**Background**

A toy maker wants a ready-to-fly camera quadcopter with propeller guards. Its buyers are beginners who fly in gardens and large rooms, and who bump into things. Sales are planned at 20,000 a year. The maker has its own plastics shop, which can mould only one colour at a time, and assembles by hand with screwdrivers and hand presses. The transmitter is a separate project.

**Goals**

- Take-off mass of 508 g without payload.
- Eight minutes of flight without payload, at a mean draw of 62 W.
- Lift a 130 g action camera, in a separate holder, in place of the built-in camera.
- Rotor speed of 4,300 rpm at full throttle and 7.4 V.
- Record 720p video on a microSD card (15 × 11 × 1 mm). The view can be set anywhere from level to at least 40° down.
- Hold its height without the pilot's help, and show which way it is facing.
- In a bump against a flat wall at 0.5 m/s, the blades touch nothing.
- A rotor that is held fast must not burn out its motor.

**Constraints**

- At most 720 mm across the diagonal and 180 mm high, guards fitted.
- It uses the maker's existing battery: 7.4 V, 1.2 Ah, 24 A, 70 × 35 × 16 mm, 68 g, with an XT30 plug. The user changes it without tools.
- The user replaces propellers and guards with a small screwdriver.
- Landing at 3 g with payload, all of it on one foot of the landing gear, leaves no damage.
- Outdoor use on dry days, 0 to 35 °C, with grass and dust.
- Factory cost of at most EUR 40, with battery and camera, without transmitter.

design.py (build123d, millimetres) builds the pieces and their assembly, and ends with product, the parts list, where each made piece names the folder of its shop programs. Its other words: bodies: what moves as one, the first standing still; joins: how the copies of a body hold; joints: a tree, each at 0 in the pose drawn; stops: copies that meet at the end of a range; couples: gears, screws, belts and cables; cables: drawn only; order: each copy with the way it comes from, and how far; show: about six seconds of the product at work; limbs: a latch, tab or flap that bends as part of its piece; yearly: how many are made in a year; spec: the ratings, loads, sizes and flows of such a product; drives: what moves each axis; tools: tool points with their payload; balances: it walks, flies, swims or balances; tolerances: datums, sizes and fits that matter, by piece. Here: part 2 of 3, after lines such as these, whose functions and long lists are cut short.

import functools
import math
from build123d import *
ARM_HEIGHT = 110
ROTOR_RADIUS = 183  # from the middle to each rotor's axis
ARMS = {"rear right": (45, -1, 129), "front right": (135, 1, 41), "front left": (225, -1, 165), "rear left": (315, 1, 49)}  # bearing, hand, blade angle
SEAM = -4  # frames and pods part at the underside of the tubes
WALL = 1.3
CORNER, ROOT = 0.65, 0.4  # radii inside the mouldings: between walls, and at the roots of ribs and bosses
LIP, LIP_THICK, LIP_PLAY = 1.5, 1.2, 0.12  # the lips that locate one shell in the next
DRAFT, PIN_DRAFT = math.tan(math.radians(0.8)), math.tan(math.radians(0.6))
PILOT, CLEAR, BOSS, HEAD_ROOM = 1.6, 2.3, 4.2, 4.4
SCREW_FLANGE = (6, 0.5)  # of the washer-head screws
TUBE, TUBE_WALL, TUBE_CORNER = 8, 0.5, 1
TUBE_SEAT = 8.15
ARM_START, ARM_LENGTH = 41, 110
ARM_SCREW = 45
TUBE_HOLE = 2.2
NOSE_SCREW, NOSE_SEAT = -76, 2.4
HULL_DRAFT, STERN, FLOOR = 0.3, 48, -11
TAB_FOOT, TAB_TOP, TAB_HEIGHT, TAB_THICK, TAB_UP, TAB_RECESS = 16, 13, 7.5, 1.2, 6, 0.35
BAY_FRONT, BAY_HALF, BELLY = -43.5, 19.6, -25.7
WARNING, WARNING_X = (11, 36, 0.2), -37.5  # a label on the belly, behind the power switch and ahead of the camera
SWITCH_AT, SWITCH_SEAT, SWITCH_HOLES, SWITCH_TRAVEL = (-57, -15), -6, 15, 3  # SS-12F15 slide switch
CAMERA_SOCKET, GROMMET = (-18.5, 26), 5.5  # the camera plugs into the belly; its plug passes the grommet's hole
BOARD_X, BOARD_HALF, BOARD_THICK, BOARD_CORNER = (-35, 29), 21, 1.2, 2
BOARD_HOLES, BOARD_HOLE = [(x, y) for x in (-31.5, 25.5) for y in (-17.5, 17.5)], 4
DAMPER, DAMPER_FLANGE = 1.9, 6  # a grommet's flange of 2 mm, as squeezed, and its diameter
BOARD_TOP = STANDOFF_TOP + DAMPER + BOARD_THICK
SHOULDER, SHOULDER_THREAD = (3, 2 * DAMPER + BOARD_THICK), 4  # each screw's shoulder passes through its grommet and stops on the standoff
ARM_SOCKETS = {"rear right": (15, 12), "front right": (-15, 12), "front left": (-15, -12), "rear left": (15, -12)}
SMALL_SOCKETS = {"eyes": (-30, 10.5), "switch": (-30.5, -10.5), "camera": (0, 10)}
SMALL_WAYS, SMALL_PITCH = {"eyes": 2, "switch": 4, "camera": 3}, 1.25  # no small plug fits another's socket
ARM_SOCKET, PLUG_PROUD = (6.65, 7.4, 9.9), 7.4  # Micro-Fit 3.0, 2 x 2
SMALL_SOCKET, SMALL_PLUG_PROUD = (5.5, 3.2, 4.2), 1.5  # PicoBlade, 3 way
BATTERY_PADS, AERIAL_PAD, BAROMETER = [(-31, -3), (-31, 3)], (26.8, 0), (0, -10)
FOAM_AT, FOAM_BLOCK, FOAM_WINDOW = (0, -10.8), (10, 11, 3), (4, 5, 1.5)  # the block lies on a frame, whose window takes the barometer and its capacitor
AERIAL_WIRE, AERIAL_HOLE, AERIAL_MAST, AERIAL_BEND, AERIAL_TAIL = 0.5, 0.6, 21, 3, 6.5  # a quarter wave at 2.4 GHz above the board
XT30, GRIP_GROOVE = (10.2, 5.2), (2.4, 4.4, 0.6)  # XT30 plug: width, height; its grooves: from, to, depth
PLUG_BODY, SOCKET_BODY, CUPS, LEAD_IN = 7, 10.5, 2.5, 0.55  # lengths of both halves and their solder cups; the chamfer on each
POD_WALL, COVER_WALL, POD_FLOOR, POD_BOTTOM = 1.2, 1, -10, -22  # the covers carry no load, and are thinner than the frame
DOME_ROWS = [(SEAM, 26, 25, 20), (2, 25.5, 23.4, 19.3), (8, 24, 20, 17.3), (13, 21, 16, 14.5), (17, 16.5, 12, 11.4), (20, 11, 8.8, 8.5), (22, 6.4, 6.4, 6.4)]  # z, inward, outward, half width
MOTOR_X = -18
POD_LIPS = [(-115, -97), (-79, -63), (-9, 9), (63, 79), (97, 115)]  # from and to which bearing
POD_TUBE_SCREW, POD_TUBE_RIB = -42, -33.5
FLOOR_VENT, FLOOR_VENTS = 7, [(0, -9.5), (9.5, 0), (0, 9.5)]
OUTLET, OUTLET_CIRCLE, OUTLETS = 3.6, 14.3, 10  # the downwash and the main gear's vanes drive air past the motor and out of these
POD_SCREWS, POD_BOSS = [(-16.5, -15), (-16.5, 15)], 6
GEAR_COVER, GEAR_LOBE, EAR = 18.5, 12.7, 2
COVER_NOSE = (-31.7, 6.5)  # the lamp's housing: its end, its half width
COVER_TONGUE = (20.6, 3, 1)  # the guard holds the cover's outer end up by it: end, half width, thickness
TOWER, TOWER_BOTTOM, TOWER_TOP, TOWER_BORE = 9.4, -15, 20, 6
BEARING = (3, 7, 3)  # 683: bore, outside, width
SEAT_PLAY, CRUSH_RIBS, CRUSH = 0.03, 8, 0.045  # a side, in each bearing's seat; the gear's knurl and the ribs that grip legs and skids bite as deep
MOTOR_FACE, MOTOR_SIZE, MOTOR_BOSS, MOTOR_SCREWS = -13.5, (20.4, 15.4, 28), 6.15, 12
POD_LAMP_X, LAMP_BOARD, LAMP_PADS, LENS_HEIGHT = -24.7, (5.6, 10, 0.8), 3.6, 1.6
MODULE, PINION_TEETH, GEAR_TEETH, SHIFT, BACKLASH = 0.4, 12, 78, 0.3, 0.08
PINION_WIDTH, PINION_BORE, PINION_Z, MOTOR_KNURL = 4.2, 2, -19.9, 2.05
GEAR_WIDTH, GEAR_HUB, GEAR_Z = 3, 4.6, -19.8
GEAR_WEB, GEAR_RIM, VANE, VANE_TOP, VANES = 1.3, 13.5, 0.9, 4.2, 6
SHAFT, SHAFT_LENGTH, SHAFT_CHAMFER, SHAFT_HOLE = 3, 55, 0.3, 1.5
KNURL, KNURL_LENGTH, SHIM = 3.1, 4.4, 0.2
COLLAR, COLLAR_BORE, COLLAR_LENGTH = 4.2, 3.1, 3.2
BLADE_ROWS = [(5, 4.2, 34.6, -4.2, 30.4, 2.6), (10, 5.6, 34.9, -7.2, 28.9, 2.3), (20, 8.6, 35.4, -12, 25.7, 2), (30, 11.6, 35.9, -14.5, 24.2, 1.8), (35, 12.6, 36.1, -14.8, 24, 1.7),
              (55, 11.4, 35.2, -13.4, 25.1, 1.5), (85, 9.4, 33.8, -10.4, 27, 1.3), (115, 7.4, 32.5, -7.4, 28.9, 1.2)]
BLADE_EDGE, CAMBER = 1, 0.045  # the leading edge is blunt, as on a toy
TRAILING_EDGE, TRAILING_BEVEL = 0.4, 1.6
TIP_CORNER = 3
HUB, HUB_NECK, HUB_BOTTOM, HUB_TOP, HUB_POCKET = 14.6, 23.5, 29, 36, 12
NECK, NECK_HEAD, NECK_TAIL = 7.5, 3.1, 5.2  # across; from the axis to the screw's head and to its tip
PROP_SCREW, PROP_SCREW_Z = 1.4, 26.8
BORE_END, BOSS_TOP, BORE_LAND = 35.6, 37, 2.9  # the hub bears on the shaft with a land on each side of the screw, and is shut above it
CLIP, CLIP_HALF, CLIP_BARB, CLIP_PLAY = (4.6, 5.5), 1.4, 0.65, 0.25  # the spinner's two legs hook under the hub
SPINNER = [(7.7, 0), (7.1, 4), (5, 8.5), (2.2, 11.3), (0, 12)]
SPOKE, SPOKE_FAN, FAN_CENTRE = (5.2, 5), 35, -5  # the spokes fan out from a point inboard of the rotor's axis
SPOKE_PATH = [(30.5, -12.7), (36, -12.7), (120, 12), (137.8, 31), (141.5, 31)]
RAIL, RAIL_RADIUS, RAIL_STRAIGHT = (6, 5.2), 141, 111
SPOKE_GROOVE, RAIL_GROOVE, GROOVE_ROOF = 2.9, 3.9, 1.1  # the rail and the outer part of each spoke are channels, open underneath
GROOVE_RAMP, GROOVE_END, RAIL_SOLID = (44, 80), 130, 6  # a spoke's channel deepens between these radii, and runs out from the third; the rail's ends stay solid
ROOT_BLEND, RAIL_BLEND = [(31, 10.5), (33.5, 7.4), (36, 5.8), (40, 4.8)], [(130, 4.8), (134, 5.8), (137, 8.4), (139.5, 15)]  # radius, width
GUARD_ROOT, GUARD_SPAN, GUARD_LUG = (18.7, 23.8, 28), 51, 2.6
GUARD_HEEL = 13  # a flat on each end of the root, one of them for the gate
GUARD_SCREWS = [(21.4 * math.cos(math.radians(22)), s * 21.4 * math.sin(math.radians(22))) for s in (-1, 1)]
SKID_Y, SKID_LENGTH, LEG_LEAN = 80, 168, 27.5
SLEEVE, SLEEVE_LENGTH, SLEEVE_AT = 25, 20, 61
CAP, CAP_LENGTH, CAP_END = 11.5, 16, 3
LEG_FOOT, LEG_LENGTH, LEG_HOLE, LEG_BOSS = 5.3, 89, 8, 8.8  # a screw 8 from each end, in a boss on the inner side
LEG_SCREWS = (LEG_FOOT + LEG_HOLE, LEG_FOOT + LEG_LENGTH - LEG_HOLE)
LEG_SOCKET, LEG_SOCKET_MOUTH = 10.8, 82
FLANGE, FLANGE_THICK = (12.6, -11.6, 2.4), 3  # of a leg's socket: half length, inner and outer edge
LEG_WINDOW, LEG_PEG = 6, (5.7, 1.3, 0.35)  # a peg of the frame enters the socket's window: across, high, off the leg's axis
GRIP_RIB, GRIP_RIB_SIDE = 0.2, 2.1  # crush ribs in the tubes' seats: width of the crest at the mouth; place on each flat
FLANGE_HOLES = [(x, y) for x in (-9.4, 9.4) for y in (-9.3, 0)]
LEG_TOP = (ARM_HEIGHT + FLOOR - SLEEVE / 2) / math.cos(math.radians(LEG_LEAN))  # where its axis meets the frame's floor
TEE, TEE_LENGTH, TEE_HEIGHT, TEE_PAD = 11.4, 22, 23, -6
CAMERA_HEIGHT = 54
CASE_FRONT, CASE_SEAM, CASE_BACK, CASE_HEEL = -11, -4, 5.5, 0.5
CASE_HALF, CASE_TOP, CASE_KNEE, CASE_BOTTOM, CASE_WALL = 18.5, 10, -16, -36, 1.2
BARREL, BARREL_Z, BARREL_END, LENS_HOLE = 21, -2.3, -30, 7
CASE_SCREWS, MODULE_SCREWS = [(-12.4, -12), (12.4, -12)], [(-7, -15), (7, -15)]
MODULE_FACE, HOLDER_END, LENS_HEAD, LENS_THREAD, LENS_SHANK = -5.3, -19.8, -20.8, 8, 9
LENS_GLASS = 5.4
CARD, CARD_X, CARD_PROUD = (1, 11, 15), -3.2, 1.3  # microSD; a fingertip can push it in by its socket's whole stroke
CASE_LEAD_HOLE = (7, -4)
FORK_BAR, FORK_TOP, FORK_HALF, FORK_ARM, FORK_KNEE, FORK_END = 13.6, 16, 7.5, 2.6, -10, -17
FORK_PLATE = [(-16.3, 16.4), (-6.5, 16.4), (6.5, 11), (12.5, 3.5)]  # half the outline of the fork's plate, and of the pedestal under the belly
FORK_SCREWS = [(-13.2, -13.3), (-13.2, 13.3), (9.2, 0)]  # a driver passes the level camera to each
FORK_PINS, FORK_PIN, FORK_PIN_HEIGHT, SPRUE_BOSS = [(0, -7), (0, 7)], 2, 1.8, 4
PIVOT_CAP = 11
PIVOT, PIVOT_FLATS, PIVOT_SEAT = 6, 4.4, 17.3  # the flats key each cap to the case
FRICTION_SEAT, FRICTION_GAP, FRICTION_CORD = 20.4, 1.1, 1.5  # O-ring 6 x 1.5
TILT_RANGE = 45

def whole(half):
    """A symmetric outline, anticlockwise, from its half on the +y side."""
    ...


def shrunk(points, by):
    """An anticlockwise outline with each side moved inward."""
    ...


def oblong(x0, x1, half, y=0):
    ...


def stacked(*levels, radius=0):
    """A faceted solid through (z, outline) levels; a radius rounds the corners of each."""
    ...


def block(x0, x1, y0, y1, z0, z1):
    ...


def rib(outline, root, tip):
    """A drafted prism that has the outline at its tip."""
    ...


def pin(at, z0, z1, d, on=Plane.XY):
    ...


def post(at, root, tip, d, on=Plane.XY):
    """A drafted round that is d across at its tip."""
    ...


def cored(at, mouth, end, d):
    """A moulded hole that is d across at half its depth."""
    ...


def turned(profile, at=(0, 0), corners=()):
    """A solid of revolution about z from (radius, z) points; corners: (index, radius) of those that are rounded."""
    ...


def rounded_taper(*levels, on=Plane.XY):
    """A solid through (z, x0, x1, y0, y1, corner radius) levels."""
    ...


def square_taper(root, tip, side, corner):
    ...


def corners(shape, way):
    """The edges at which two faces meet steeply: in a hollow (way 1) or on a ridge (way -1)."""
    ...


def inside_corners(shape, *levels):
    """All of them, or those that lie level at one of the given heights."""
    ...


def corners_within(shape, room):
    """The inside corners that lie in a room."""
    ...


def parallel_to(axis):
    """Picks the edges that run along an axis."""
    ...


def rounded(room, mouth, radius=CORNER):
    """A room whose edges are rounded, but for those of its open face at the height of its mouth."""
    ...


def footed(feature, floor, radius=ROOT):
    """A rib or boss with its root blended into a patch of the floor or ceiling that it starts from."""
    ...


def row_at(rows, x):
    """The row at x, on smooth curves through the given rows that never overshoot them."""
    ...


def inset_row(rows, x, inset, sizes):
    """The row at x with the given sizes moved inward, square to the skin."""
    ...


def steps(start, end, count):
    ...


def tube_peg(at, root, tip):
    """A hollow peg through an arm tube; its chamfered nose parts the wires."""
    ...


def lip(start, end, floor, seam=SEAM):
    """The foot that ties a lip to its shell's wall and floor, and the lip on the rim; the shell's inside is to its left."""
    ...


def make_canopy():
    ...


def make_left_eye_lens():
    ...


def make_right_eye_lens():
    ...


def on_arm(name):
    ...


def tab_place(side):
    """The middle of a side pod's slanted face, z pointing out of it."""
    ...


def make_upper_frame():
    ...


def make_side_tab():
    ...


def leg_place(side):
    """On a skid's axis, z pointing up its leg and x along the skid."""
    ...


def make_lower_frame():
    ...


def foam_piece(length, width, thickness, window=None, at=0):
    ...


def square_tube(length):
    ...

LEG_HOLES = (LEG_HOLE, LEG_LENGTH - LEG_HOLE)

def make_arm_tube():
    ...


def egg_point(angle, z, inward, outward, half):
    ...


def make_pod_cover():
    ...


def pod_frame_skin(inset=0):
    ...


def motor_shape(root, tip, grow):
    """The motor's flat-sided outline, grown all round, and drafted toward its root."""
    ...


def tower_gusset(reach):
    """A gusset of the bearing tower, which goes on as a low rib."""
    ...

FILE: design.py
def make_pod_frame():
    inside, well_side = POD_FLOOR + POD_WALL, MOTOR_SIZE[1] / 2 + 0.55
    rim = inset_row(DOME_ROWS, SEAM + LIP, COVER_WALL + LIP_PLAY, (1, 2, 3))
    feet, lips = zip(*(lip(*(egg_point(math.radians(angle), *rim)[:2] for angle in bearings), inside) for bearings in POD_LIPS))
    # Bearing tower with four gussets, tied to the rim and to the cross ribs along the motor's flats
    with BuildPart() as tower:
        add(post((0, 0), inside, TOWER_TOP, TOWER))
        add([Rot(0, 0, side * angle) * tower_gusset(reach) for angle, reach in ((45, 30), (135, 13.7)) for side in (-1, 1)])
        fillet(inside_corners(tower.part).filter_by(parallel_to(Axis.Z)), POD_WALL / 2)
    ribs = [rib(oblong(x - 0.6, x + 0.6, 21), inside, SEAM - 0.3) for x in (MOTOR_X - well_side, MOTOR_X + well_side)]
    with BuildPart() as frame:
        add(pod_frame_skin())
        add(pod_frame_skin(POD_WALL), mode=Mode.SUBTRACT)
        add(rib(oblong(POD_TUBE_RIB - 0.5, POD_TUBE_RIB + 0.5, 9), POD_FLOOR, SEAM) & pod_frame_skin(POD_WALL / 2))  # under the tube
        fillet(corners_within(frame.part, pod_frame_skin(POD_WALL / 2)).filter_by(lambda edge: edge.center().X < MOTOR_X - 10 and edge.center().Z > inside + 0.1), ROOT + 0.1)
        add([part & (pod_frame_skin(POD_WALL / 2) + pin((0, 0), inside, TOWER_TOP, 25)) for part in (tower.part, *ribs, *feet)])
        # Bosses of the covers and the guard
        add([*(post(at, SEAM, POD_FLOOR, POD_BOSS - 0.2) for at in POD_SCREWS), *(post(at, inside, SEAM, BOSS) for at in GUARD_SCREWS)])
        # Underneath: the motor's well and the tower's foot
        add([motor_shape(POD_FLOOR + 0.5, TOWER_BOTTOM, 1.1), post((0, 0), POD_FLOOR + 0.5, TOWER_BOTTOM, TOWER + 0.6)])
        add(rounded(motor_shape(SEAM, MOTOR_FACE, 0.15), SEAM), mode=Mode.SUBTRACT)
        fillet(inside_corners(frame.part, inside), ROOT + 0.1)
        fillet(inside_corners(frame.part, POD_FLOOR), ROOT)
        add(pin((MOTOR_X, 0), TOWER_BOTTOM, MOTOR_FACE, MOTOR_BOSS + 0.1), mode=Mode.SUBTRACT)
        add([pin((MOTOR_X, side * MOTOR_SCREWS / 2), TOWER_BOTTOM, MOTOR_FACE, CLEAR) for side in (-1, 1)], mode=Mode.SUBTRACT)
        add(tower_bore(), mode=Mode.SUBTRACT)
        add([pin(at, POD_FLOOR, inside + 1, FLOOR_VENT) for at in FLOOR_VENTS], mode=Mode.SUBTRACT)
        add([*(cored(at, POD_FLOOR, SEAM, CLEAR) for at in POD_SCREWS), *(cored(at, POD_FLOOR, SEAM, PILOT) for at in GUARD_SCREWS)], mode=Mode.SUBTRACT)
        # A spigot inside the gear cover's rim, lips inside the pod cover's, and the tube's peg, cheeks and boss
        r = GEAR_COVER - COVER_WALL - 0.1 - LIP_PLAY
        spigot = [(r - 2, POD_FLOOR + 0.3), (r - 2, POD_FLOOR), (r - LIP_THICK - 0.1, POD_FLOOR), (r - LIP_THICK, POD_FLOOR - LIP), (r - 0.1, POD_FLOOR - LIP), (r, POD_FLOOR), (r, POD_FLOOR + 0.3)]
        add(turned(spigot, corners=[(2, ROOT)]) & rib(oblong(-6.5, 30, 30), inside, POD_FLOOR - 2 * LIP))
        add([*lips, tube_peg((POD_TUBE_SCREW, 0), SEAM, TUBE / 2 - 0.2)])
        add([rib(oblong(POD_TUBE_RIB - 0.4, POD_TUBE_RIB + 0.4, 0.5, side * (TUBE_SEAT / 2 + 0.55)), SEAM, -0.5) for side in (-1, 1)])
        add(post((POD_TUBE_SCREW, 0), SEAM - 1, -8.8, BOSS))
        add(cored((POD_TUBE_SCREW, 0), POD_FLOOR, SEAM, PILOT), mode=Mode.SUBTRACT)
        add(block(MOTOR_X - 11, MOTOR_X - 9.3, -3, 3, POD_FLOOR - 1, inside + 1), mode=Mode.SUBTRACT)  # way of the lamp's wires
    return frame.part


def tower_bore():
    """Seats of two 683 bearings, each with a lead-in, crush ribs and a shoulder for its outer ring."""
    _, seat, width = BEARING
    r, neck, low, high = seat / 2 + SEAT_PLAY, TOWER_BORE / 2, TOWER_BOTTOM, TOWER_TOP
    crest = seat / 2 - CRUSH
    with BuildPart() as bore:
        add(turned([(0, low), (r + 0.3, low), (r, low + 0.3), (r, low + width), (neck, low + width), (neck - 0.2, (low + high) / 2),
                    (neck, high - width), (r, high - width), (r, high - 0.3), (r + 0.3, high), (0, high)]))
        section = Face(Wire.make_polygon([(x, -0.5, z) for x, z in ((r + 0.15, low + 0.35), (r + 0.15, high - 0.35), (crest, high - 1), (crest, low + 1))]))
        with PolarLocations(0, CRUSH_RIBS):
            add(Solid.extrude(section, (0, 1, 0)), mode=Mode.SUBTRACT)
    return bore.part


@functools.cache
def gear_cover_skin(inset=0):
    top, bottom = POD_FLOOR + bool(inset), POD_BOTTOM + inset
    with BuildPart() as skin:
        for x, radius in ((0, GEAR_COVER), (MOTOR_X, GEAR_LOBE)):
            add(turned([(0, bottom), (radius - 0.5 - inset, bottom), (radius - inset, top), (0, top)], (x, 0), [(1, 1.7 - inset)]))
        end, half = COVER_NOSE
        add(rounded_taper(*((z, end + by, MOTOR_X, by - half, half - by, 2.2 - by) for z, by in ((bottom, inset + 0.5), (top, inset)))))
    return skin.part


def make_gear_cover():
    with BuildPart() as cover:
        add(gear_cover_skin())
        for x, y in POD_SCREWS:
            add(pin((x, y), POD_FLOOR - EAR, POD_FLOOR, POD_BOSS + 0.4))
            add(pin((x, y), POD_FLOOR - EAR, POD_FLOOR, CLEAR), mode=Mode.SUBTRACT)
        end, half, thick = COVER_TONGUE
        add(block(GEAR_COVER - 1, end, -half, half, POD_FLOOR - thick, POD_FLOOR))
        add(gear_cover_skin(COVER_WALL), mode=Mode.SUBTRACT)
        add(pin((POD_LAMP_X, 0), POD_BOTTOM, POD_BOTTOM + 2, 4), mode=Mode.SUBTRACT)
        with Locations((0, 0, POD_BOTTOM)), PolarLocations(OUTLET_CIRCLE, OUTLETS, 180 / OUTLETS):
            Cylinder(OUTLET / 2, 2 * POD_WALL, mode=Mode.SUBTRACT)
    return cover.part


def make_lamp_lens():
    """Its flange lies on the gear cover's floor, and carries the lamp board."""
    with BuildPart() as lens:
        add(turned([(0, -1.3), (1.7, -1.3), (1.94, -0.9), (1.96, 0), (2.8, 0), (2.8, LENS_HEIGHT), (1.9, LENS_HEIGHT), (1.8, 0.7), (0.9, 0.6), (0.8, -0.2), (0, -0.2)]))
    return lens.part


def make_lamp_board():
    with BuildPart() as board:
        with BuildSketch():
            RectangleRounded(*LAMP_BOARD[:2], 1.5)
            with Locations((0, -LAMP_PADS), (0, LAMP_PADS)):
                Circle(0.3, mode=Mode.SUBTRACT)
        extrude(amount=LAMP_BOARD[2])
    return board.part


# ---- Drives

def gear_face(teeth, shift, backlash):
    """Involute teeth of 20 degrees, one of them on +x."""
    pitch, pressure = MODULE * teeth / 2, math.radians(20)
    base, root, tip = pitch * math.cos(pressure), pitch + MODULE * (shift - 1.25), pitch + MODULE * (shift + 1)
    thick = (MODULE * (math.pi / 2 + 2 * shift * math.tan(pressure)) - backlash) / (2 * pitch)

    def flank(radius, tooth, side):
        roll = math.acos(min(base / radius, 1))
        angle = 2 * math.pi * tooth / teeth + side * (thick + math.tan(pressure) - pressure - math.tan(roll) + roll)
        return (radius * math.cos(angle), radius * math.sin(angle))

    start, edges = max(base, root), []
    for tooth in range(teeth):
        for side in (-1, 1):
            edges.append(Edge.make_three_point_arc(*(flank(r, tooth, side) for r in steps(start, tip, 2))))
            if base > root:
                edges.append(Edge.make_line(flank(root, tooth, side), flank(base, tooth, side)))
        edges += [Edge.make_line(flank(tip, tooth, -1), flank(tip, tooth, 1)), Edge.make_line(flank(root, tooth, 1), flank(root, tooth + 1, -1))]
    return Face(Wire(edges))


def make_pinion():
    with BuildPart() as pinion:
        extrude(gear_face(PINION_TEETH, SHIFT, BACKLASH / 2), PINION_WIDTH, dir=(0, 0, 1))
        r = PINION_BORE / 2
        add(turned([(0, 0), (r, 0), (r, PINION_WIDTH - 0.3), (r + 0.3, PINION_WIDTH), (0, PINION_WIDTH)]), mode=Mode.SUBTRACT)
    return pinion.part


def make_main_gear():
    r = KNURL / 2 - CRUSH
    with BuildPart() as gear:
        extrude(gear_face(GEAR_TEETH, -SHIFT, BACKLASH), GEAR_WIDTH, dir=(0, 0, 1))
        add(turned([(3.1, GEAR_WEB), (GEAR_RIM, GEAR_WEB), (GEAR_RIM + 0.1, GEAR_WIDTH), (3, GEAR_WIDTH)]), mode=Mode.SUBTRACT)
        with PolarLocations(0, VANES, 180 / VANES):
            add(rib(oblong(5.5, GEAR_RIM + 0.4, VANE / 2), GEAR_WEB - 0.5, VANE_TOP))
        add(turned([(0, GEAR_WIDTH), (3, GEAR_WIDTH), (2.95, GEAR_HUB - 0.6), (2.15, GEAR_HUB - 0.6), (2.1, GEAR_HUB), (0, GEAR_HUB)]))
        add(turned([(0, 0), (r, 0), (r, GEAR_HUB - 0.2), (r + 0.2, GEAR_HUB), (0, GEAR_HUB)]), mode=Mode.SUBTRACT)
        with PolarLocations(8.5, VANES):
            Cylinder(2.5, 2 * GEAR_WIDTH, mode=Mode.SUBTRACT)
    return gear.part


def make_rotor_shaft():
    """Its lower end is knurled for the gear."""
    with BuildPart() as shaft:
        Cylinder(SHAFT / 2, SHAFT_LENGTH, align=(Align.CENTER, Align.CENTER, Align.MIN))
        Cylinder(KNURL / 2, KNURL_LENGTH, align=(Align.CENTER, Align.CENTER, Align.MIN))
        rims = shaft.edges().filter_by(GeomType.CIRCLE).sort_by(Axis.Z)
        chamfer([rims[0], rims[-1]], SHAFT_CHAMFER)
        with Locations(Location((0, 0, PROP_SCREW_Z - GEAR_Z), (90, 0, 0))):
            Cylinder(SHAFT_HOLE / 2, 2 * SHAFT, mode=Mode.SUBTRACT)
    return shaft.part


def make_shaft_collar():
    return ring(COLLAR, COLLAR_BORE, COLLAR_LENGTH)


def camber_point(row, s, lift=0):
    """A point on a blade's section: s runs from the trailing edge (0) to the leading edge (1)."""
    x, front_y, front_z, back_y, back_z, thick = row
    chord = front_y - back_y
    swell = max(s, 0) ** 1.5 * max(1 - s, 0) * 5.4
    edge = BLADE_EDGE if s else TRAILING_EDGE
    return (x, back_y + chord * s, back_z + (front_z - back_z) * s + CAMBER * chord * 4 * s * (1 - s) + lift * (edge + (thick - edge) * swell) / 2)


BLADE_STATIONS = [row_at(BLADE_ROWS, x) for x in steps(BLADE_ROWS[0][0], BLADE_ROWS[-1][0], 22)]


@functools.cache
def blade():
    sections = []
    for row in BLADE_STATIONS:
        top, under = ([camber_point(row, s, lift) for s in steps(TRAILING_BEVEL / (row[1] - row[3]), 1, 6)] for lift in (1, -1))
        tail = [under[0], camber_point(row, 0, -1), camber_point(row, 0, 1), top[0]]
        sections.append(Wire([Edge.make_spline(top, parameters=list(range(7))), Edge.make_line(top[-1], under[-1]),
                              Edge.make_spline(under[::-1], parameters=list(range(7))), *(Edge.make_line(a, b) for a, b in zip(tail, tail[1:]))]))
    tip, front, _, back, _, _ = BLADE_ROWS[-1]
    corners = []
    for edge, side in ((front, 1), (back, -1)):
        x, y = tip + 0.1 - TIP_CORNER, edge + side * (0.6 - TIP_CORNER)
        corners.append(block(x, tip + 1, *sorted((y, y + 2 * side * TIP_CORNER)), 0, BOSS_TOP) - pin((x, y), 0, BOSS_TOP, 2 * TIP_CORNER))
    return Solid.make_loft(sections) - corners


def prop_screw_hole():
    return pin((0, PROP_SCREW_Z), 0, NECK, PROP_SCREW + 0.2, Plane.XZ) + pin((0, PROP_SCREW_Z), -NECK_TAIL - 0.1, 0, 0.8 * PROP_SCREW, Plane.XZ)


def make_ccw_propeller():
    r, waist, pocket, bore = HUB / 2, (HUB_BOTTOM + HUB_TOP) / 2, HUB_POCKET / 2, SHAFT / 2
    low, high = HUB_NECK + 0.3 + BORE_LAND, BORE_END - BORE_LAND
    mouth = bore + PIN_DRAFT * (high - low)
    with BuildPart() as propeller:
        add(turned([(0, HUB_BOTTOM), (r - 0.08, HUB_BOTTOM), (r, waist), (r - 0.08, HUB_TOP), (0, HUB_TOP)]))
        add(rounded_taper(*((z, -NECK / 2 - lean, NECK / 2 + lean, -NECK_HEAD - lean, NECK_TAIL + lean, 2 + lean) for z, lean in ((HUB_NECK, 0), (HUB_BOTTOM + 0.5, 0.08)))))
        with PolarLocations(0, 2):
            add(blade())
        add(turned([(3.1, HUB_BOTTOM + 1.5), (pocket - 0.1, HUB_BOTTOM + 1.5), (pocket + 0.02, HUB_TOP + 1), (2.95, HUB_TOP + 1)]), mode=Mode.SUBTRACT)
        add(post((0, 0), HUB_TOP, BOSS_TOP, 5.8))
        add(turned([(0, HUB_NECK), (mouth + 0.3, HUB_NECK), (mouth, HUB_NECK + 0.3), (mouth, low), (bore, high), (bore, BORE_END), (0, BORE_END)]), mode=Mode.SUBTRACT)
        add(prop_screw_hole(), mode=Mode.SUBTRACT)
        with PolarLocations(0, 2):
            add(block(CLIP[0] - CLIP_BARB, CLIP[1] + 0.15, -CLIP_HALF - 0.25, CLIP_HALF + 0.25, HUB_BOTTOM, HUB_BOTTOM + 2), mode=Mode.SUBTRACT)
    return propeller.part


def make_cw_propeller():
    with BuildPart() as propeller:
        add(make_ccw_propeller())
        mirror(about=Plane.YZ, mode=Mode.REPLACE)
    return propeller.part


CLIP_CATCH = HUB_BOTTOM - HUB_TOP - CLIP_PLAY


def make_spinner():
    spigot, room, tip = HUB_POCKET / 2 - 0.05, 4.9, CLIP_CATCH - 1.5
    with BuildPart() as clip:
        add(rib(oblong(*CLIP, CLIP_HALF), 6, tip))
        with BuildSketch(Plane.XZ):
            Polygon((CLIP[1] - 0.2, tip), (CLIP[1], tip), (CLIP[1] + CLIP_BARB, CLIP_CATCH - 0.4), (CLIP[1] + CLIP_BARB, CLIP_CATCH), (CLIP[1] - 0.2, CLIP_CATCH), align=None)
        extrude(amount=CLIP_HALF - 0.05, both=True)
    with BuildPart() as spinner:
        with BuildSketch(Plane.XZ):
            with BuildLine():
                Spline(*SPINNER, tangents=((-0.05, 1), (-1, 0.1)))
                Line(SPINNER[-1], (0, 10.5))
                ThreePointArc((0, 10.5), (3.2, 8.4), (room - 0.1, 4))
                Polyline((room - 0.1, 4), (room, -2.8), (spigot - 0.3, -2.8), (spigot, -2.3), (spigot, 0), SPINNER[0])
            make_face()
        revolve(axis=Axis.Z)
        add(block(-HUB, HUB, -CLIP_HALF - 1.7, CLIP_HALF + 1.7, -3, 0), mode=Mode.SUBTRACT)
        with PolarLocations(0, 2):
            add(clip.part)
    return spinner.part


def along_spoke(section, path=SPOKE_PATH):
    """A section across the path's start, swept along it."""
    with BuildPart() as bar:
        with BuildLine(Plane.XZ):
            FilletPolyline(*path, radius=5)
        with BuildSketch(Plane.YZ.offset(path[0][0])):
            with Locations((0, path[0][1])):
                add(section)
        sweep()
    return bar.part


def spoke_level(radius):
    (r0, z0), (r1, z1) = next(pair for pair in zip(SPOKE_PATH, SPOKE_PATH[1:]) if radius <= pair[1][0])
    return z0 + (z1 - z0) * (radius - r0) / (r1 - r0)


def spoke_blend(rows):
    """The flare where a spoke meets the root or the rail."""
    sections = []
    for radius, width in rows:
        z, high = spoke_level(radius), SPOKE[1] - 1
        sections.append(Wire(Edge.make_ellipse(width / 2, high / 2, Plane((radius, 0, z), x_dir=(0, 1, 0), z_dir=(1, 0, 0)))))
    return Solid.make_loft(sections)


def rail_path():
    end = Vector(RAIL_RADIUS, 0).rotate(Axis.Z, SPOKE_FAN)
    return [(x + FAN_CENTRE, y) for x, y in whole([(end.X, end.Y), (RAIL_RADIUS, RAIL_STRAIGHT / 2)])]


def guard_grooves(grow=0):
    """The channels under the spokes and the rail."""
    half, mouth, roof = SPOKE_GROOVE / 2 + grow, -SPOKE[1] / 2 - 0.5, SPOKE[1] / 2 - GROOVE_ROOF + grow
    section = Face(Wire.make_polygon([(-half - 0.1, mouth), (half + 0.1, mouth), (half - 0.1, roof), (0.1 - half, roof)]))
    (shallow, deep), knee = GROOVE_RAMP, SPOKE_PATH[2]
    start, end = spoke_level(shallow) - SPOKE[1], spoke_level(GROOVE_END)
    path = [(shallow - 2, start), (shallow, start), (deep, spoke_level(deep)), knee, (GROOVE_END, end), (GROOVE_END + 8, end + 1)]
    under_spoke = along_spoke(section.fillet_2d(CORNER + grow, section.vertices().group_by(Axis.Y)[-1]), path)
    grooves = [Pos(FAN_CENTRE, 0) * Rot(0, 0, angle) * under_spoke for angle in (-SPOKE_FAN, 0, SPOKE_FAN)]
    first, *middle, last = (Vector(at) for at in rail_path())
    first, last = (at + (toward - at).normalized() * RAIL_SOLID for at, toward in ((first, middle[0]), (last, middle[-1])))
    with BuildPart() as under_rail:
        with BuildSketch(Plane.XY.offset(SPOKE_PATH[-1][1] - RAIL[1] / 2 - 0.2)):
            with BuildLine():
                FilletPolyline(first, *middle, last, radius=6)
                offset(amount=RAIL_GROOVE / 2 + grow)
            make_face()
        extrude(amount=RAIL[1] + 0.2 - GROOVE_ROOF + grow, taper=1)
        fillet(under_rail.edges().group_by(Axis.Z)[-1], CORNER + grow)
    return [*grooves, under_rail.part]


def make_guard():
    inner, bead, outer = GUARD_ROOT
    low, rail_z = SPOKE_PATH[0][1], SPOKE_PATH[-1][1]
    with BuildSketch() as section:
        RectangleRounded(*SPOKE, 1.3)
    with BuildPart() as spoke:
        add(along_spoke(section.sketch))
        add(spoke_blend(ROOT_BLEND))
    with BuildPart() as guard:
        with BuildSketch(Plane.XY.offset(rail_z)):
            with BuildLine():
                FilletPolyline(*rail_path(), radius=6)
                offset(amount=RAIL[0] / 2)
            make_face()
        extrude(amount=RAIL[1] / 2, both=True)
        fillet(guard.edges().filter_by(Plane.XY), 1.4)
        with BuildSketch(Plane.XZ.rotated((0, 0, -GUARD_SPAN))):
            Polygon((inner, POD_FLOOR), (inner, POD_FLOOR - GUARD_LUG), (bead, POD_FLOOR - GUARD_LUG), (bead + 0.4, 2 * low - POD_FLOOR), (outer - 1, 2 * low - POD_FLOOR),
                    (outer, low - 0.8), (outer, low + 0.8), (outer - 1, POD_FLOOR), align=None)
            fillet(vertices().sort_by_distance((bead, POD_FLOOR - GUARD_LUG))[0], ROOT + 0.1)
        revolve(axis=Axis.Z, revolution_arc=2 * GUARD_SPAN)
        split(bisect_by=Plane.YZ.offset(GUARD_HEEL))
        add([Pos(FAN_CENTRE, 0) * Rot(0, 0, angle) * spoke.part for angle in (-SPOKE_FAN, 0, SPOKE_FAN)])
        add(Pos(FAN_CENTRE, 0) * spoke_blend(RAIL_BLEND))
        add(guard_grooves(), mode=Mode.SUBTRACT)
        add([pin(at, POD_FLOOR - GUARD_LUG, POD_FLOOR, CLEAR) for at in GUARD_SCREWS], mode=Mode.SUBTRACT)
        end, half, thick = COVER_TONGUE
        add(block(inner - 1, end + 0.2, -half - 0.15, half + 0.15, POD_FLOOR - thick - 0.05, POD_FLOOR), mode=Mode.SUBTRACT)
    return guard.part


# ---- Landing gear

def make_leg_tube():
    with BuildPart() as tube:
        add(square_tube(LEG_LENGTH))
        with Locations(*[Location((0, 0, along), (90, 0, 0)) for along in LEG_HOLES]):
            Cylinder(PILOT / 2, 2 * TUBE, mode=Mode.SUBTRACT)
    return tube.part


SOCKET_FACE = Pos(0, 0, LEG_TOP - LEG_SOCKET_MOUTH) * Rot(-LEG_LEAN, 0, 0)  # the frame's floor, seen from a socket's mouth
SOCKET_DEPTH, SOCKET_HOLE = LEG_FOOT + LEG_LENGTH - LEG_SOCKET_MOUTH, LEG_SCREWS[1] - LEG_SOCKET_MOUTH


def leg_boss(root, tip):
    """The rib on the inner side of a tee or socket that takes the leg's screw."""
    return rounded_taper(*((z, -2 - lean, 2 + lean, -LEG_BOSS - lean, -TUBE / 2 - 0.5, 0.8 + lean) for z, lean in ((root, PIN_DRAFT * abs(tip - root)), (tip, 0))))


def leg_screw_hole(z):
    return pin((0, z), TUBE / 2, LEG_BOSS + 1, PILOT, Plane.XZ)


def grip_rib(mouth, end, aside=0):
    """A crush rib on the +x side of a tube's seat along z, with a lead-in at the mouth. Its crest is straight, and its flanks have draft."""
    crest, lead = TUBE / 2 - CRUSH, math.copysign(1, end - mouth)
    levels = []
    for z, x in ((mouth + 0.1 * lead, crest + 0.45), (mouth + 1.5 * lead, crest), (end, crest)):
        half = GRIP_RIB / 2 + DRAFT * abs(z - mouth)
        levels.append((z, [(x, aside + half), (x, aside - half), (x + 0.5, aside - half - 0.5), (x + 0.5, aside + half + 0.5)]))
    return stacked(*levels)


def leg_seat(mouth, end):
    """The room for a leg's end: two ribs on each flat grip it over the whole depth."""
    with BuildPart() as seat:
        add(square_taper(mouth - math.copysign(1, end - mouth), end, TUBE_SEAT - 0.05, TUBE_CORNER))
        with PolarLocations(0, 4):
            add([grip_rib(mouth, end, side * GRIP_RIB_SIDE) for side in (-1, 1)], mode=Mode.SUBTRACT)
    return seat.part


def make_leg_socket():
    (reach, inner, outer), top = FLANGE, 2 * SOCKET_DEPTH
    with BuildPart() as socket:
        add([square_taper(top, 0, LEG_SOCKET, 2), leg_boss(top, SOCKET_HOLE - 2.4)])
        add(rounded_taper((0, -reach, reach, inner, outer, 2), (top, -reach - 0.3, reach + 0.3, inner - 0.3, outer + 0.3, 2.3)) & (SOCKET_FACE * block(-20, 20, -20, 20, -FLANGE_THICK, 1)))
        add(SOCKET_FACE * block(-30, 30, -30, 30, 0, 30), mode=Mode.SUBTRACT)
        add([leg_seat(0, SOCKET_DEPTH), square_taper(top, SOCKET_DEPTH, LEG_WINDOW, 1), leg_screw_hole(SOCKET_HOLE)], mode=Mode.SUBTRACT)
        with Locations(SOCKET_FACE), Locations(*FLANGE_HOLES):
            Box(CLEAR, CLEAR, 2 * FLANGE_THICK + 0.2, mode=Mode.SUBTRACT)
    return socket.part


def make_skid_tube():
    with BuildPart() as tube:
        with BuildSketch(Plane.YZ):
            Circle(TUBE / 2)
            Circle(TUBE / 2 - TUBE_WALL, mode=Mode.SUBTRACT)
        extrude(amount=SKID_LENGTH / 2, both=True)
        Cylinder(TUBE_HOLE / 2, 2 * TUBE, mode=Mode.SUBTRACT)
    return tube.part


def tee_bore(side):
    """Half of the skid's seat, with six ribs that grip it."""
    with BuildPart() as bore:
        add(post((0, 0), side * (TEE_LENGTH / 2 + 1), 0, TUBE_SEAT - 0.05))
        with PolarLocations(0, 6):
            add(grip_rib(side * TEE_LENGTH / 2, 0), mode=Mode.SUBTRACT)
    return Plane.YZ.location * bore.part


def make_skid_tee():
    half = LEG_SOCKET / 2
    with BuildPart() as tee:
        add(Rot(0, 90, 0) * turned([(0, -TEE_LENGTH / 2), (TEE / 2, -TEE_LENGTH / 2), (TEE / 2, TEE_LENGTH / 2), (0, TEE_LENGTH / 2)], corners=[(1, 0.6), (2, 0.6)]))
        add(rounded_taper((0.5, -9.5, 9.5, -half - 0.2, half + 0.2, 2), (12, -half - 0.2, half + 0.2, -half - 0.06, half + 0.06, 2), (TEE_HEIGHT, -half, half, 0.06 - half, half - 0.06, 2)))
        add([post((0, 0), -3, TEE_PAD, 4.6), leg_boss(0, LEG_SCREWS[0] + 2.4)])
        add(leg_seat(TEE_HEIGHT, LEG_FOOT), mode=Mode.SUBTRACT)
        add(post((0, 0), LEG_FOOT - 0.5, 9.5, BOSS))
        add([tee_bore(side) for side in (-1, 1)], mode=Mode.SUBTRACT)
        add([pin((0, 0), TEE_PAD, 0, CLEAR), pin((0, 0), 0, 10, PILOT), leg_screw_hole(LEG_SCREWS[0])], mode=Mode.SUBTRACT)
    return tee.part


def make_foam_sleeve():
    bore, r, half = TUBE / 2 - 0.4, SLEEVE / 2, SLEEVE_LENGTH / 2
    with BuildPart() as sleeve:
        add(turned([(bore, -half), (r - 0.3, -half), (r, 0), (r - 0.3, half), (bore, half)], corners=[(1, 3), (3, 3)]))
    return sleeve.part


def make_skid_cap():
    bore, depth = TUBE / 2 - 0.25, CAP_LENGTH - CAP_END
    with BuildPart() as cap:
        add(turned([(bore + 0.4, 0), (CAP / 2, 0), (CAP / 2 - 0.25, CAP_LENGTH), (0, CAP_LENGTH), (0, depth), (bore, depth), (bore, 0.6)], corners=[(2, 3.5)]))
    return cap.part


# ---- Camera

def case_level(x, inset, bottom=CASE_BOTTOM):
    lean = DRAFT * abs(x - CASE_SEAM) + inset
    return (x, lean - CASE_HALF, CASE_HALF - lean, bottom + lean, CASE_TOP - lean, 4.5 - lean)

@functools.cache
def camera_front_skin(inset=0):
    r = BARREL / 2 - inset
    with BuildPart() as skin:
        if inset:
            add(rounded_taper(case_level(CASE_SEAM + 1, inset), case_level(CASE_FRONT + inset, inset), on=Plane.YZ))
            fillet(skin.edges().group_by(Axis.X)[0], 1.5)
        else:
            add(rounded_taper(case_level(CASE_SEAM, 0), case_level(CASE_FRONT + 1.5, 0), case_level(CASE_FRONT, 1.4), on=Plane.YZ))
        end = BARREL_END + inset
        rings = [] if inset else [(6.2, end + 0.75), (5.2, end + 0.6), (4.6, end + 0.6)]
        bezel = [(r, end), (7.2, end), *rings, (LENS_HOLE / 2, end + 1.5), (0, end + 1.5)]
        face = CASE_FRONT + inset
        foot = [(0, face + 1), (r + 0.3 + CORNER, face + 1), (r + 0.3 + CORNER, face), (r + 0.26, face)]
        add(Plane.YZ.location * turned([*foot, *bezel], (0, BARREL_Z), [(3, CORNER), (4, 2 - inset)]))
    return skin.part


def make_camera_front():
    with BuildPart() as front:
        add(camera_front_skin())
        add(camera_front_skin(CASE_WALL), mode=Mode.SUBTRACT)
        add(pin((0, BARREL_Z), BARREL_END, BARREL_END + 4, LENS_HOLE + 0.2, Plane.YZ), mode=Mode.SUBTRACT)
        bosses = [*((at, CASE_SEAM) for at in CASE_SCREWS), *((at, MODULE_FACE) for at in MODULE_SCREWS)]
        add([post(at, CASE_FRONT + 0.6, top, BOSS, Plane.YZ) for at, top in bosses])
        fillet(corners_within(front.part, block(CASE_FRONT + 1, CASE_SEAM, -CASE_HALF, CASE_HALF, CASE_BOTTOM, BARREL_Z)), ROOT)
        add([pin(at, CASE_FRONT + 1, top, PILOT, Plane.YZ) for at, top in bosses], mode=Mode.SUBTRACT)
        # Lips inside the back's rim
        side, top, bottom = (size - math.copysign(CASE_WALL + LIP_PLAY, size) for size in (CASE_HALF, CASE_TOP, CASE_BOTTOM))
        skin, floor = Plane.YZ.location.inverse() * camera_front_skin(CASE_WALL / 2), CASE_FRONT + CASE_WALL
        for start, end in (((10.5, bottom), (13.7, bottom)), ((side, -31), (side, -18)), ((side, -8.5), (side, -5)), ((13.7, top), (10.5, top))):
            for run in ((start, end), ((-end[0], end[1]), (-start[0], start[1]))):
                foot, blade = lip(*run, floor, CASE_SEAM)
                add([Plane.YZ.location * part for part in (footed(foot, floor) & skin, blade)])
    return front.part


@functools.cache
def camera_back_skin(inset=0):
    side = [(CASE_SEAM - 2, CASE_BOTTOM - 1), (CASE_HEEL - 1.05 * inset, CASE_BOTTOM - 1), (CASE_BACK - inset, CASE_KNEE), (CASE_BACK - inset, CASE_TOP + 1), (CASE_SEAM - 2, CASE_TOP + 1)]
    with BuildPart() as skin:
        levels = [(CASE_SEAM - 1, inset), (CASE_BACK, inset)] if inset else [(CASE_SEAM, 0), (CASE_BACK - 0.8, 0), (CASE_BACK + 0.1, 0.9)]
        add(rounded_taper(*(case_level(*level) for level in levels), on=Plane.YZ))
        with BuildSketch(Plane.XZ):
            Polygon(*side, align=None)
        extrude(amount=CASE_HALF + 1, both=True, mode=Mode.INTERSECT)
        if inset:
            fillet(corners(skin.part, -1).filter_by_position(Axis.X, CASE_SEAM, CASE_BACK), 1)
    return skin.part


def pivot_hole(side):
    """Keyed seat of a pivot cap, and the pilot of its screw."""
    half = PIVOT_FLATS / 2 + 0.08
    return (pin((0, 0), side * PIVOT_SEAT, side * 30, PIVOT + 0.15, Plane.XZ) & block(-half, half, -30, 30, -PIVOT, PIVOT)) + pin((0, 0), side * 12.5, side * 30, PILOT, Plane.XZ)


def make_camera_back():
    with BuildPart() as back:
        add(camera_back_skin())
        add(camera_back_skin(CASE_WALL), mode=Mode.SUBTRACT)
        for side in (-1, 1):
            add(Plane.YZ.location * rib(oblong(side * 15.3 - 2.4, side * 15.3 + 2.4, 1.9), CASE_BACK - 0.9, -2))
            add(Plane.YZ.location * rib(oblong(side * 17 - 0.7, side * 17 + 0.7, PIVOT / 2 + 1.1), CASE_BACK - 0.9, -3.4))
        add([pivot_hole(side) for side in (-1, 1)], mode=Mode.SUBTRACT)
        for at in CASE_SCREWS:
            add(post(at, CASE_BACK - 0.5, CASE_SEAM, HEAD_ROOM + 2, Plane.YZ))
            add(post(at, CASE_BACK + 1, CASE_SEAM + 2.6, HEAD_ROOM - 0.2, Plane.YZ), mode=Mode.SUBTRACT)
            add(pin(at, CASE_SEAM, CASE_BACK, CLEAR, Plane.YZ), mode=Mode.SUBTRACT)
        add(block(CASE_SEAM - 1, CARD_X + 0.9, -6, 6, CASE_BOTTOM - 1, CASE_BOTTOM + 2), mode=Mode.SUBTRACT)  # microSD slot
        add(pin(CASE_LEAD_HOLE, 0, CASE_BACK + 1, GROMMET, Plane.YZ), mode=Mode.SUBTRACT)  # way of the lead
    return back.part


def fork_eye(side):
    return pin((0, 0), side * 17, side * 30, PIVOT + 0.2, Plane.XZ) + pin((0, 0), side * FRICTION_SEAT, side * 30, PIVOT + 2 * FRICTION_CORD + 1, Plane.XZ)


def fork_gap():
    levels = [(FORK_END - 1, CASE_HALF + 0.27), (FORK_BAR - 2, CASE_HALF - 0.1), (FORK_BAR, CASE_HALF - 2)]
    return stacked(*((z, oblong(-2 * FORK_HALF, 2 * FORK_HALF, half)) for z, half in levels))


def make_camera_fork():
    outer = CASE_HALF + FORK_ARM + 0.15
    stop = CASE_TOP * math.tan(math.radians(TILT_RANGE / 2 - 1))
    with BuildPart() as fork:
        arms = [(z, oblong(-half - DRAFT * z, half + DRAFT * z, outer + DRAFT * z)) for z, half in ((FORK_END, 3.2), (FORK_KNEE, FORK_HALF), (FORK_BAR, FORK_HALF))]
        add(stacked(*arms, (FORK_TOP, oblong(0.5 - FORK_HALF, FORK_HALF - 0.5, outer - 3.5))))
        add(fork_gap(), mode=Mode.SUBTRACT)
        add(rib(shrunk(whole(FORK_PLATE), 0.1), FORK_BAR, FORK_TOP))
        add(rib(oblong(-stop - 2.4, -stop, 12), FORK_BAR + 0.5, CASE_TOP))  # stops both ends of the tilt
        add([fork_eye(side) for side in (-1, 1)], mode=Mode.SUBTRACT)
        add([pin(at, FORK_BAR, FORK_TOP, CLEAR) for at in FORK_SCREWS + FORK_PINS], mode=Mode.SUBTRACT)
        add(pin((0, 0), FORK_BAR, FORK_TOP, SPRUE_BOSS + 0.5), mode=Mode.SUBTRACT)  # clears the boss of the frame's sprue
    return fork.part


CAP_FLANGE = FRICTION_SEAT + FRICTION_GAP - PIVOT_SEAT
CAP_SCREW = CAP_FLANGE - 0.2


def make_pivot_cap():
    hole, r = CLEAR / 2, PIVOT / 2
    with BuildPart() as cap:
        add(turned([(hole, 0), (r - 0.2, 0), (r, 0.2), (r, CAP_FLANGE), (PIVOT_CAP / 2, CAP_FLANGE), (PIVOT_CAP / 2 - 0.1, CAP_FLANGE + 1), (3.5, CAP_FLANGE + 2),
                    (2.15, CAP_FLANGE + 2), (2.05, CAP_SCREW), (hole, CAP_SCREW)]))
        with PolarLocations(0, 2):
            add(block(PIVOT_FLATS / 2, PIVOT, -PIVOT, PIVOT, 0, CASE_HALF - PIVOT_SEAT + 0.2), mode=Mode.SUBTRACT)
    return cap.part


# ---- Electrics and bought pieces

def make_flight_board():
    with BuildPart() as board:
        with BuildSketch():
            with Locations((sum(BOARD_X) / 2, 0)):
                RectangleRounded(BOARD_X[1] - BOARD_X[0], 2 * BOARD_HALF, BOARD_CORNER)
            with Locations(*BOARD_HOLES):
                Circle(BOARD_HOLE / 2, mode=Mode.SUBTRACT)
            with Locations(AERIAL_PAD):
                Circle(AERIAL_HOLE / 2, mode=Mode.SUBTRACT)
        extrude(amount=BOARD_THICK)
    return board.part


def make_aerial():
    top = AERIAL_MAST + AERIAL_BEND
    with BuildPart() as aerial:
        with BuildLine(Plane.XZ):
            FilletPolyline((0, 0), (0, top), (-AERIAL_BEND - AERIAL_TAIL, top), radius=AERIAL_BEND)
        with BuildSketch():
            Circle(AERIAL_WIRE / 2)
        sweep()
    return aerial.part


def brick(length, width, height, corner=0):
    with BuildPart() as piece:
        Box(length, width, height, align=(Align.CENTER, Align.CENTER, Align.MIN))
        if corner:
            fillet(piece.edges(), corner)
    return piece.part


def ring(outside, bore, height):
    with BuildPart() as piece:
        with BuildSketch():
            Circle(outside / 2)
            Circle(bore / 2, mode=Mode.SUBTRACT)
        extrude(amount=height)
    return piece.part


def make_barometer_foam():
    return foam_piece(*FOAM_BLOCK)


def make_barometer_frame():
    return foam_piece(*FOAM_BLOCK[:2], FOAM_WINDOW[2], FOAM_WINDOW[:2])


def make_damper():
    """Its groove begins on z = 0; each flange narrows to a soft rim."""
    bore, waist, flange = SHOULDER[0] / 2, BOARD_HOLE / 2, DAMPER_FLANGE / 2
    lower = [(bore + 0.3, -DAMPER), (waist + 0.4, -DAMPER), (flange, -0.5), (flange, 0), (waist, 0)]
    upper = [(r, BOARD_THICK - z) for r, z in reversed(lower)]
    with BuildPart() as damper:
        add(turned([*lower, *upper, (bore, BOARD_THICK), (bore, 0)]))
    return damper.part


def make_screw(d, length, tapping=True):
    """A pan head screw with a cross recess."""
    head, high = (0.95 * d, 0.83 * d) if tapping else (d, 0.8 * d)
    tip = [(0.1 * d, -length), (d / 2, 0.8 * d - length)] if tapping else [(0.38 * d, -length), (d / 2, 0.12 * d - length)]
    with BuildPart() as screw:
        add(turned([(0, -length), *tip, (d / 2, 0), (head, 0), (head, 0.55 * high), (0.65 * d, high), (0, high)]))
        with Locations((0, 0, high)), PolarLocations(0, 2, angular_range=180):
            Box(d, d / 4, high, mode=Mode.SUBTRACT)
    return screw.part


def make_flanged_screw(d, length, shoulder=(0, 0)):
    """A thread-forming screw with a washer head; its thread begins on z = 0."""
    (across, thick), (neck, high) = SCREW_FLANGE, shoulder
    with BuildPart() as screw:
        add([Pos(0, 0, high + thick) * make_screw(d, length + high + thick), pin((0, 0), high, high + thick, across)])
        if high:
            add(pin((0, 0), 0, high, neck))
    return screw.part


def make_motor_can():
    """Shaft down, the face on z = 0."""
    diameter, flats, length = MOTOR_SIZE
    with BuildPart() as can:
        with BuildSketch():
            Circle(diameter / 2)
            Rectangle(flats, diameter, mode=Mode.INTERSECT)
        extrude(amount=length)
        fillet(can.edges().group_by(Axis.Z)[0], 0.8)
        add([pin((0, 0), -1.6, 0, MOTOR_BOSS), pin((0, 0), length, length + 2, 6)])
        add([block(-flats / 2 - 1.4, -flats / 2 + 1, y - 0.8, y + 0.8, length - 2.3, length - 2) for y in (-2.2, 2.2)])  # terminals
        add([pin((0, 0), 4, 22, 13.2), pin((0, 0), -2, length + 2, 2.04)], mode=Mode.SUBTRACT)
        add([pin((0, side * MOTOR_SCREWS / 2), 0, 3.4, 2) for side in (-1, 1)], mode=Mode.SUBTRACT)
    return can.part


def make_motor_armature():
    with BuildPart() as armature:
        add([pin((0, 0), PINION_Z - MOTOR_FACE, MOTOR_SIZE[2] + 1.8, 2), pin((0, 0), 4.1, 21.9, 12.6)])
        add(pin((0, 0), PINION_Z - MOTOR_FACE, PINION_Z - MOTOR_FACE + PINION_WIDTH, MOTOR_KNURL))
    return armature.part


def make_o_ring():
    with BuildPart() as o_ring:
        Torus((PIVOT + FRICTION_CORD) / 2, FRICTION_CORD / 2)
    return o_ring.part


def make_eye_lamp():
    with BuildPart() as lamp:
        add(turned([(0, 0), (2.9, 0), (2.9, 1), (2.5, 1), (2.5, 8.6), (0, 8.6)], corners=[(4, 2.4)]))
        add(block(-1.5, 1.5, -0.25, 0.25, -4, 0))
    return lamp.part


def xt30_body(length):
    """From the mating face on x = 0."""
    (width, height), (start, end, depth) = XT30, GRIP_GROOVE
    with BuildPart() as body:
        add(block(0, length, -width / 2, width / 2, -height / 2, height / 2))
        fillet(body.edges().filter_by(Axis.X), 0.5)
        with Locations(*[((start + end) / 2, side * width / 2) for side in (-1, 1)]):
            Box(end - start, 2 * depth, height, mode=Mode.SUBTRACT)
    return body.part


def xt30_nose(length, grow, flare):
    """The keyed nose that enters the socket, along -x. flare: its lead-in at the tip (negative) or at the mouth."""
    levels = [(0, max(flare, 0)), (-LEAD_IN, 0), (LEAD_IN - length, 0), (-length, min(flare, 0))]
    return Plane.YZ.location * stacked(*((x, oblong(-3.8 - grow - by, 3.8 + grow + by, 1.8 + grow + by)) for x, by in levels))


def solder_cups(start, end):
    return [pin((y, 0), start, end, 2.4, Plane.YZ) for y in (-2.5, 2.5)]


def make_battery_plug():
    with BuildPart() as plug:
        add([xt30_body(PLUG_BODY), xt30_nose(5.5, 0, -LEAD_IN), *solder_cups(PLUG_BODY, PLUG_BODY + CUPS)])
    return plug.part


def make_power_socket():
    with BuildPart() as socket:
        add(Rot(0, 0, 180) * xt30_body(SOCKET_BODY))
        add(xt30_nose(5.7, 0.1, LEAD_IN), mode=Mode.SUBTRACT)
        add(solder_cups(-SOCKET_BODY - CUPS, -SOCKET_BODY))
    return socket.part


def make_socket(length, width, height):
    with BuildPart() as socket:
        add(brick(length, width, height))
        add(block(0.6 - length / 2, length / 2 - 0.6, 0.6 - width / 2, width / 2 - 0.6, 1.5, height), mode=Mode.SUBTRACT)
        add(block(-0.6, 0.6, -width, 0, height / 2, height), mode=Mode.SUBTRACT)  # keyway
    return socket.part


def make_plug(length, width, height, proud):
    with BuildPart() as plug:
        add(Pos(0, 0, 1.5) * brick(length - 1.17, width - 1.17, height + proud - 1.5))
        add(block(-0.55, 0.55, -width / 2, 0, height / 2 + 0.2, height + proud))
    return plug.part


def small_socket_size(name):
    """PicoBlade 53047, a pitch longer for each way."""
    length, width, height = SMALL_SOCKET
    return length + (SMALL_WAYS[name] - 3) * SMALL_PITCH, width, height


def make_arm_socket():
    """Micro-Fit 43045-0412, with the feet of its pegs and the ramp of its latch."""
    length, width, height = ARM_SOCKET
    with BuildPart() as socket:
        add([make_socket(*ARM_SOCKET), block(-0.7, 0.7, width / 2, width / 2 + 1.4, height - 2.6, height - 1)])
        add([block(x, x + 1.7, width / 2 - 2, width / 2, 0, 3) for x in (-length / 2 - 1.5, length / 2 - 0.2)])
    return socket.part


def make_arm_plug():
    """Micro-Fit 43025-0400, whose latch hooks under the ramp."""
    length, width, height = ARM_SOCKET
    with BuildPart() as plug:
        add([make_plug(*ARM_SOCKET, PLUG_PROUD), Pos(0, 0, height + 0.2) * brick(length + 0.2, width, PLUG_PROUD - 0.2)])
        add([block(-1.7, 1.7, width / 2, width / 2 + 2.6, height + 1.5, height + 2.7), block(-1.7, 1.7, width / 2 + 1.6, width / 2 + 2.6, height - 3.8, height + PLUG_PROUD - 1),
             block(-1.7, 1.7, width / 2 + 0.9, width / 2 + 2, height - 3.8, height - 2.7)])
    return plug.part


def make_switch_case():
    """SS-12F15, its plate on z = 0."""
    with BuildPart() as case:
        add([brick(19.6, 5.7, 0.4), brick(10.6, 5.7, 5.4)])
        add([block(-SWITCH_TRAVEL, SWITCH_TRAVEL, -1.55, 1.55, 0, 1), block(-4.6, 4.6, -2.05, 2.05, 0.5, 2.5)], mode=Mode.SUBTRACT)
        add([pin((end * SWITCH_HOLES / 2, 0), 0, 0.4, CLEAR) for end in (-1, 1)], mode=Mode.SUBTRACT)
        add([block(x - 0.2, x + 0.2, -0.8, 0.8, 5.4, 8.4) for x in (-3, 0, 3)])
    return case.part


def make_switch_slider():
    with BuildPart() as slider:
        add([block(-SWITCH_TRAVEL, 0, -1.5, 1.5, -7, 1), block(-4.5, 1.5, -2, 2, 0.55, 2.45)])
    return slider.part


def make_grommet():
    """Its groove begins on z = 0."""
    bore, waist, flange = 0.85, GROMMET / 2, GROMMET / 2 + 1
    with BuildPart() as grommet:
        add(turned([(bore, -1.1), (waist, -1.1), (flange, -0.4), (flange, 0), (waist, 0), (waist, WALL), (flange, WALL), (flange, WALL + 0.4), (waist, WALL + 1.1), (bore, WALL + 1.1)]))
    return grommet.part


def make_camera_module():
    """Board, image sensor in its threaded lens holder, and card socket, placed from the pivot."""
    with BuildPart() as module:
        add(block(MODULE_FACE, MODULE_FACE + 1, -10, 10, CASE_BOTTOM + 2, CASE_TOP - 2))
        add(block(MODULE_FACE - 4, MODULE_FACE, -6.5, 6.5, BARREL_Z - 6.5, BARREL_Z + 6.5))
        add(block(MODULE_FACE + 1, MODULE_FACE + 3, -6.5, 6.5, CASE_BOTTOM + 2, CASE_BOTTOM + CARD[2] + 1))
        add(pin((0, BARREL_Z), MODULE_FACE - 4, HOLDER_END, LENS_THREAD + 2, Plane.YZ))
        add(pin((0, BARREL_Z), MODULE_FACE - 2, HOLDER_END, LENS_THREAD, Plane.YZ), mode=Mode.SUBTRACT)
        add(block(CARD_X - 0.5, CARD_X + 0.5, -5.5, 5.5, CASE_BOTTOM, CASE_BOTTOM + CARD[2]), mode=Mode.SUBTRACT)
        add([pin(at, MODULE_FACE, MODULE_FACE + 1, CLEAR, Plane.YZ) for at in MODULE_SCREWS], mode=Mode.SUBTRACT)
    return module.part


def make_camera_lens():
    """M8 x 0.5 board lens, looking along z from the underside of its head."""
    with BuildPart() as lens:
        add([pin((0, 0), -LENS_SHANK, 0, LENS_THREAD), pin((0, 0), 0, 6, 12), pin((0, 0), 6, 7, LENS_GLASS + 0.8)])
        add([pin((0, 0), -LENS_SHANK, 7, LENS_GLASS - 0.4), pin((0, 0), 4.5, 7, LENS_GLASS + 0.04)], mode=Mode.SUBTRACT)
    return lens.part


def make_lens_glass():
    """The lens's front element; those behind it are left out"""
    r = LENS_GLASS / 2
    with BuildPart() as glass:
        with BuildSketch(Plane.XZ):
            with BuildLine():
                Polyline((0, 7), (0, 4.5), (r, 4.5), (r, 6.4))
                TangentArc((0, 7), (r, 6.4), tangent=(1, 0))
            make_face()
        revolve(axis=Axis.Z)
    return glass.part


# ---- Places

AIRFRAME = Location((0, 0, ARM_HEIGHT))
CAMERA = Location((0, 0, CAMERA_HEIGHT))
PODS = [AIRFRAME * on_arm(name) * Pos(ROTOR_RADIUS, 0, 0) for name in ARMS]
ROTORS = [Location(pod.position, (0, 0, angle)) for pod, (_, _, angle) in zip(PODS, ARMS.values())]
LEGS = [AIRFRAME * leg_place(side) for side in (-1, 1)]
FROM_BELOW, FROM_BEHIND = Rot(180, 0, 0), Rot(0, 90, 0)
COVER_FLOOR = POD_BOTTOM + COVER_WALL
LAMP_BOARD_BACK = COVER_FLOOR + LENS_HEIGHT + LAMP_BOARD[2]
SIDES = (-1, 1)


def outward(side):
    """Turns z to point to that side."""
    return Rot(-90 * side, 0, 0)


if __name__ == "__main__":
    screw_5, screw_8, screw_14 = (make_screw(2, length) for length in (5, 8, 14))
    prop_screw, motor_screw, flanged_screw = make_screw(PROP_SCREW, 8), make_screw(2, 4, tapping=False), make_flanged_screw(2, 6)
    shoulder_screw = make_flanged_screw(2, SHOULDER_THREAD, SHOULDER)
    arm_tube, pod_frame, pod_cover, gear_cover, guard = make_arm_tube(), make_pod_frame(), make_pod_cover(), make_gear_cover(), make_guard()
    can, armature, pinion, gear = make_motor_can(), make_motor_armature(), make_pinion(), make_main_gear()
    shaft, collar, shim, spinner = make_rotor_shaft(), make_shaft_collar(), ring(4.2, SHAFT + 0.05, SHIM), make_spinner()
    inner_ring, outer_ring = ring(4.3, BEARING[0], BEARING[2]), ring(BEARING[1], 4.4, BEARING[2])
    cw, ccw = make_cw_propeller(), make_ccw_propeller()
    lamp_lens, lamp_board, eye_lamp, side_tab = make_lamp_lens(), make_lamp_board(), make_eye_lamp(), make_side_tab()
    leg, skid, tee, sleeve, skid_cap = make_leg_tube(), make_skid_tube(), make_skid_tee(), make_foam_sleeve(), make_skid_cap()
    leg_socket, pivot_cap, o_ring, damper = make_leg_socket(), make_pivot_cap(), make_o_ring(), make_damper()
    arm_socket, arm_plug, grommet = make_arm_socket(), make_arm_plug(), make_grommet()
    small_socket, small_plug = make_socket(*SMALL_SOCKET), make_plug(*SMALL_SOCKET, SMALL_PLUG_PROUD)
    motors = [pod * Pos(MOTOR_X, 0, MOTOR_FACE) for pod in PODS]
    bearings = [pod * Pos(0, 0, z) for pod in PODS for z in (TOWER_BOTTOM, TOWER_TOP - BEARING[2])]
    lamps = [pod * Pos(POD_LAMP_X, 0, LAMP_BOARD_BACK) * Rot(0, 180, 0) for pod in PODS]  # plus lies on the pod's +y side
    sockets = [AIRFRAME * Pos(x, y, BOARD_TOP) * Rot(0, 0, 180 * (y > 0)) for x, y in ARM_SOCKETS.values()]
    headers = {name: AIRFRAME * Pos(*at, BOARD_TOP) for name, at in SMALL_SOCKETS.items()}
    belly_socket = AIRFRAME * Pos(*CAMERA_SOCKET, FLOOR + SMALL_SOCKET[2]) * FROM_BELOW
    switch = AIRFRAME * Pos(*SWITCH_AT, SWITCH_SEAT)
    lens_seat = CAMERA * Pos(LENS_HEAD, 0, BARREL_Z) * Rot(0, -90, 0)
    assembly = Compound(children=[
        AIRFRAME * make_lower_frame(),  # Lower frame-1
        AIRFRAME * Pos(WARNING_X, 0, BELLY - WARNING[2]) * brick(*WARNING),  # Warning label-1
        AIRFRAME * make_upper_frame(),  # Upper frame-1
        AIRFRAME * make_canopy(),  # Canopy-1
        AIRFRAME * make_left_eye_lens(),  # Left eye lens-1
        AIRFRAME * make_right_eye_lens(),  # Right eye lens-1
        *[AIRFRAME * tab_place(side).location * Pos(0, 0, -TAB_RECESS) * side_tab for side in SIDES],  # Side tab
        *[AIRFRAME * on_arm(name) * Pos(ARM_START, 0, 0) * Rot(0, 90, 0) * arm_tube for name in ARMS],  # Arm tube
        *[AIRFRAME * on_arm(name) * Pos(ARM_SCREW, 0, SEAM - 1.6) * FROM_BELOW * screw_14 for name in ARMS],  # Frame screw
        AIRFRAME * Pos(NOSE_SCREW, 0, SEAM - 1.6) * FROM_BELOW * screw_14,  # Frame screw-5
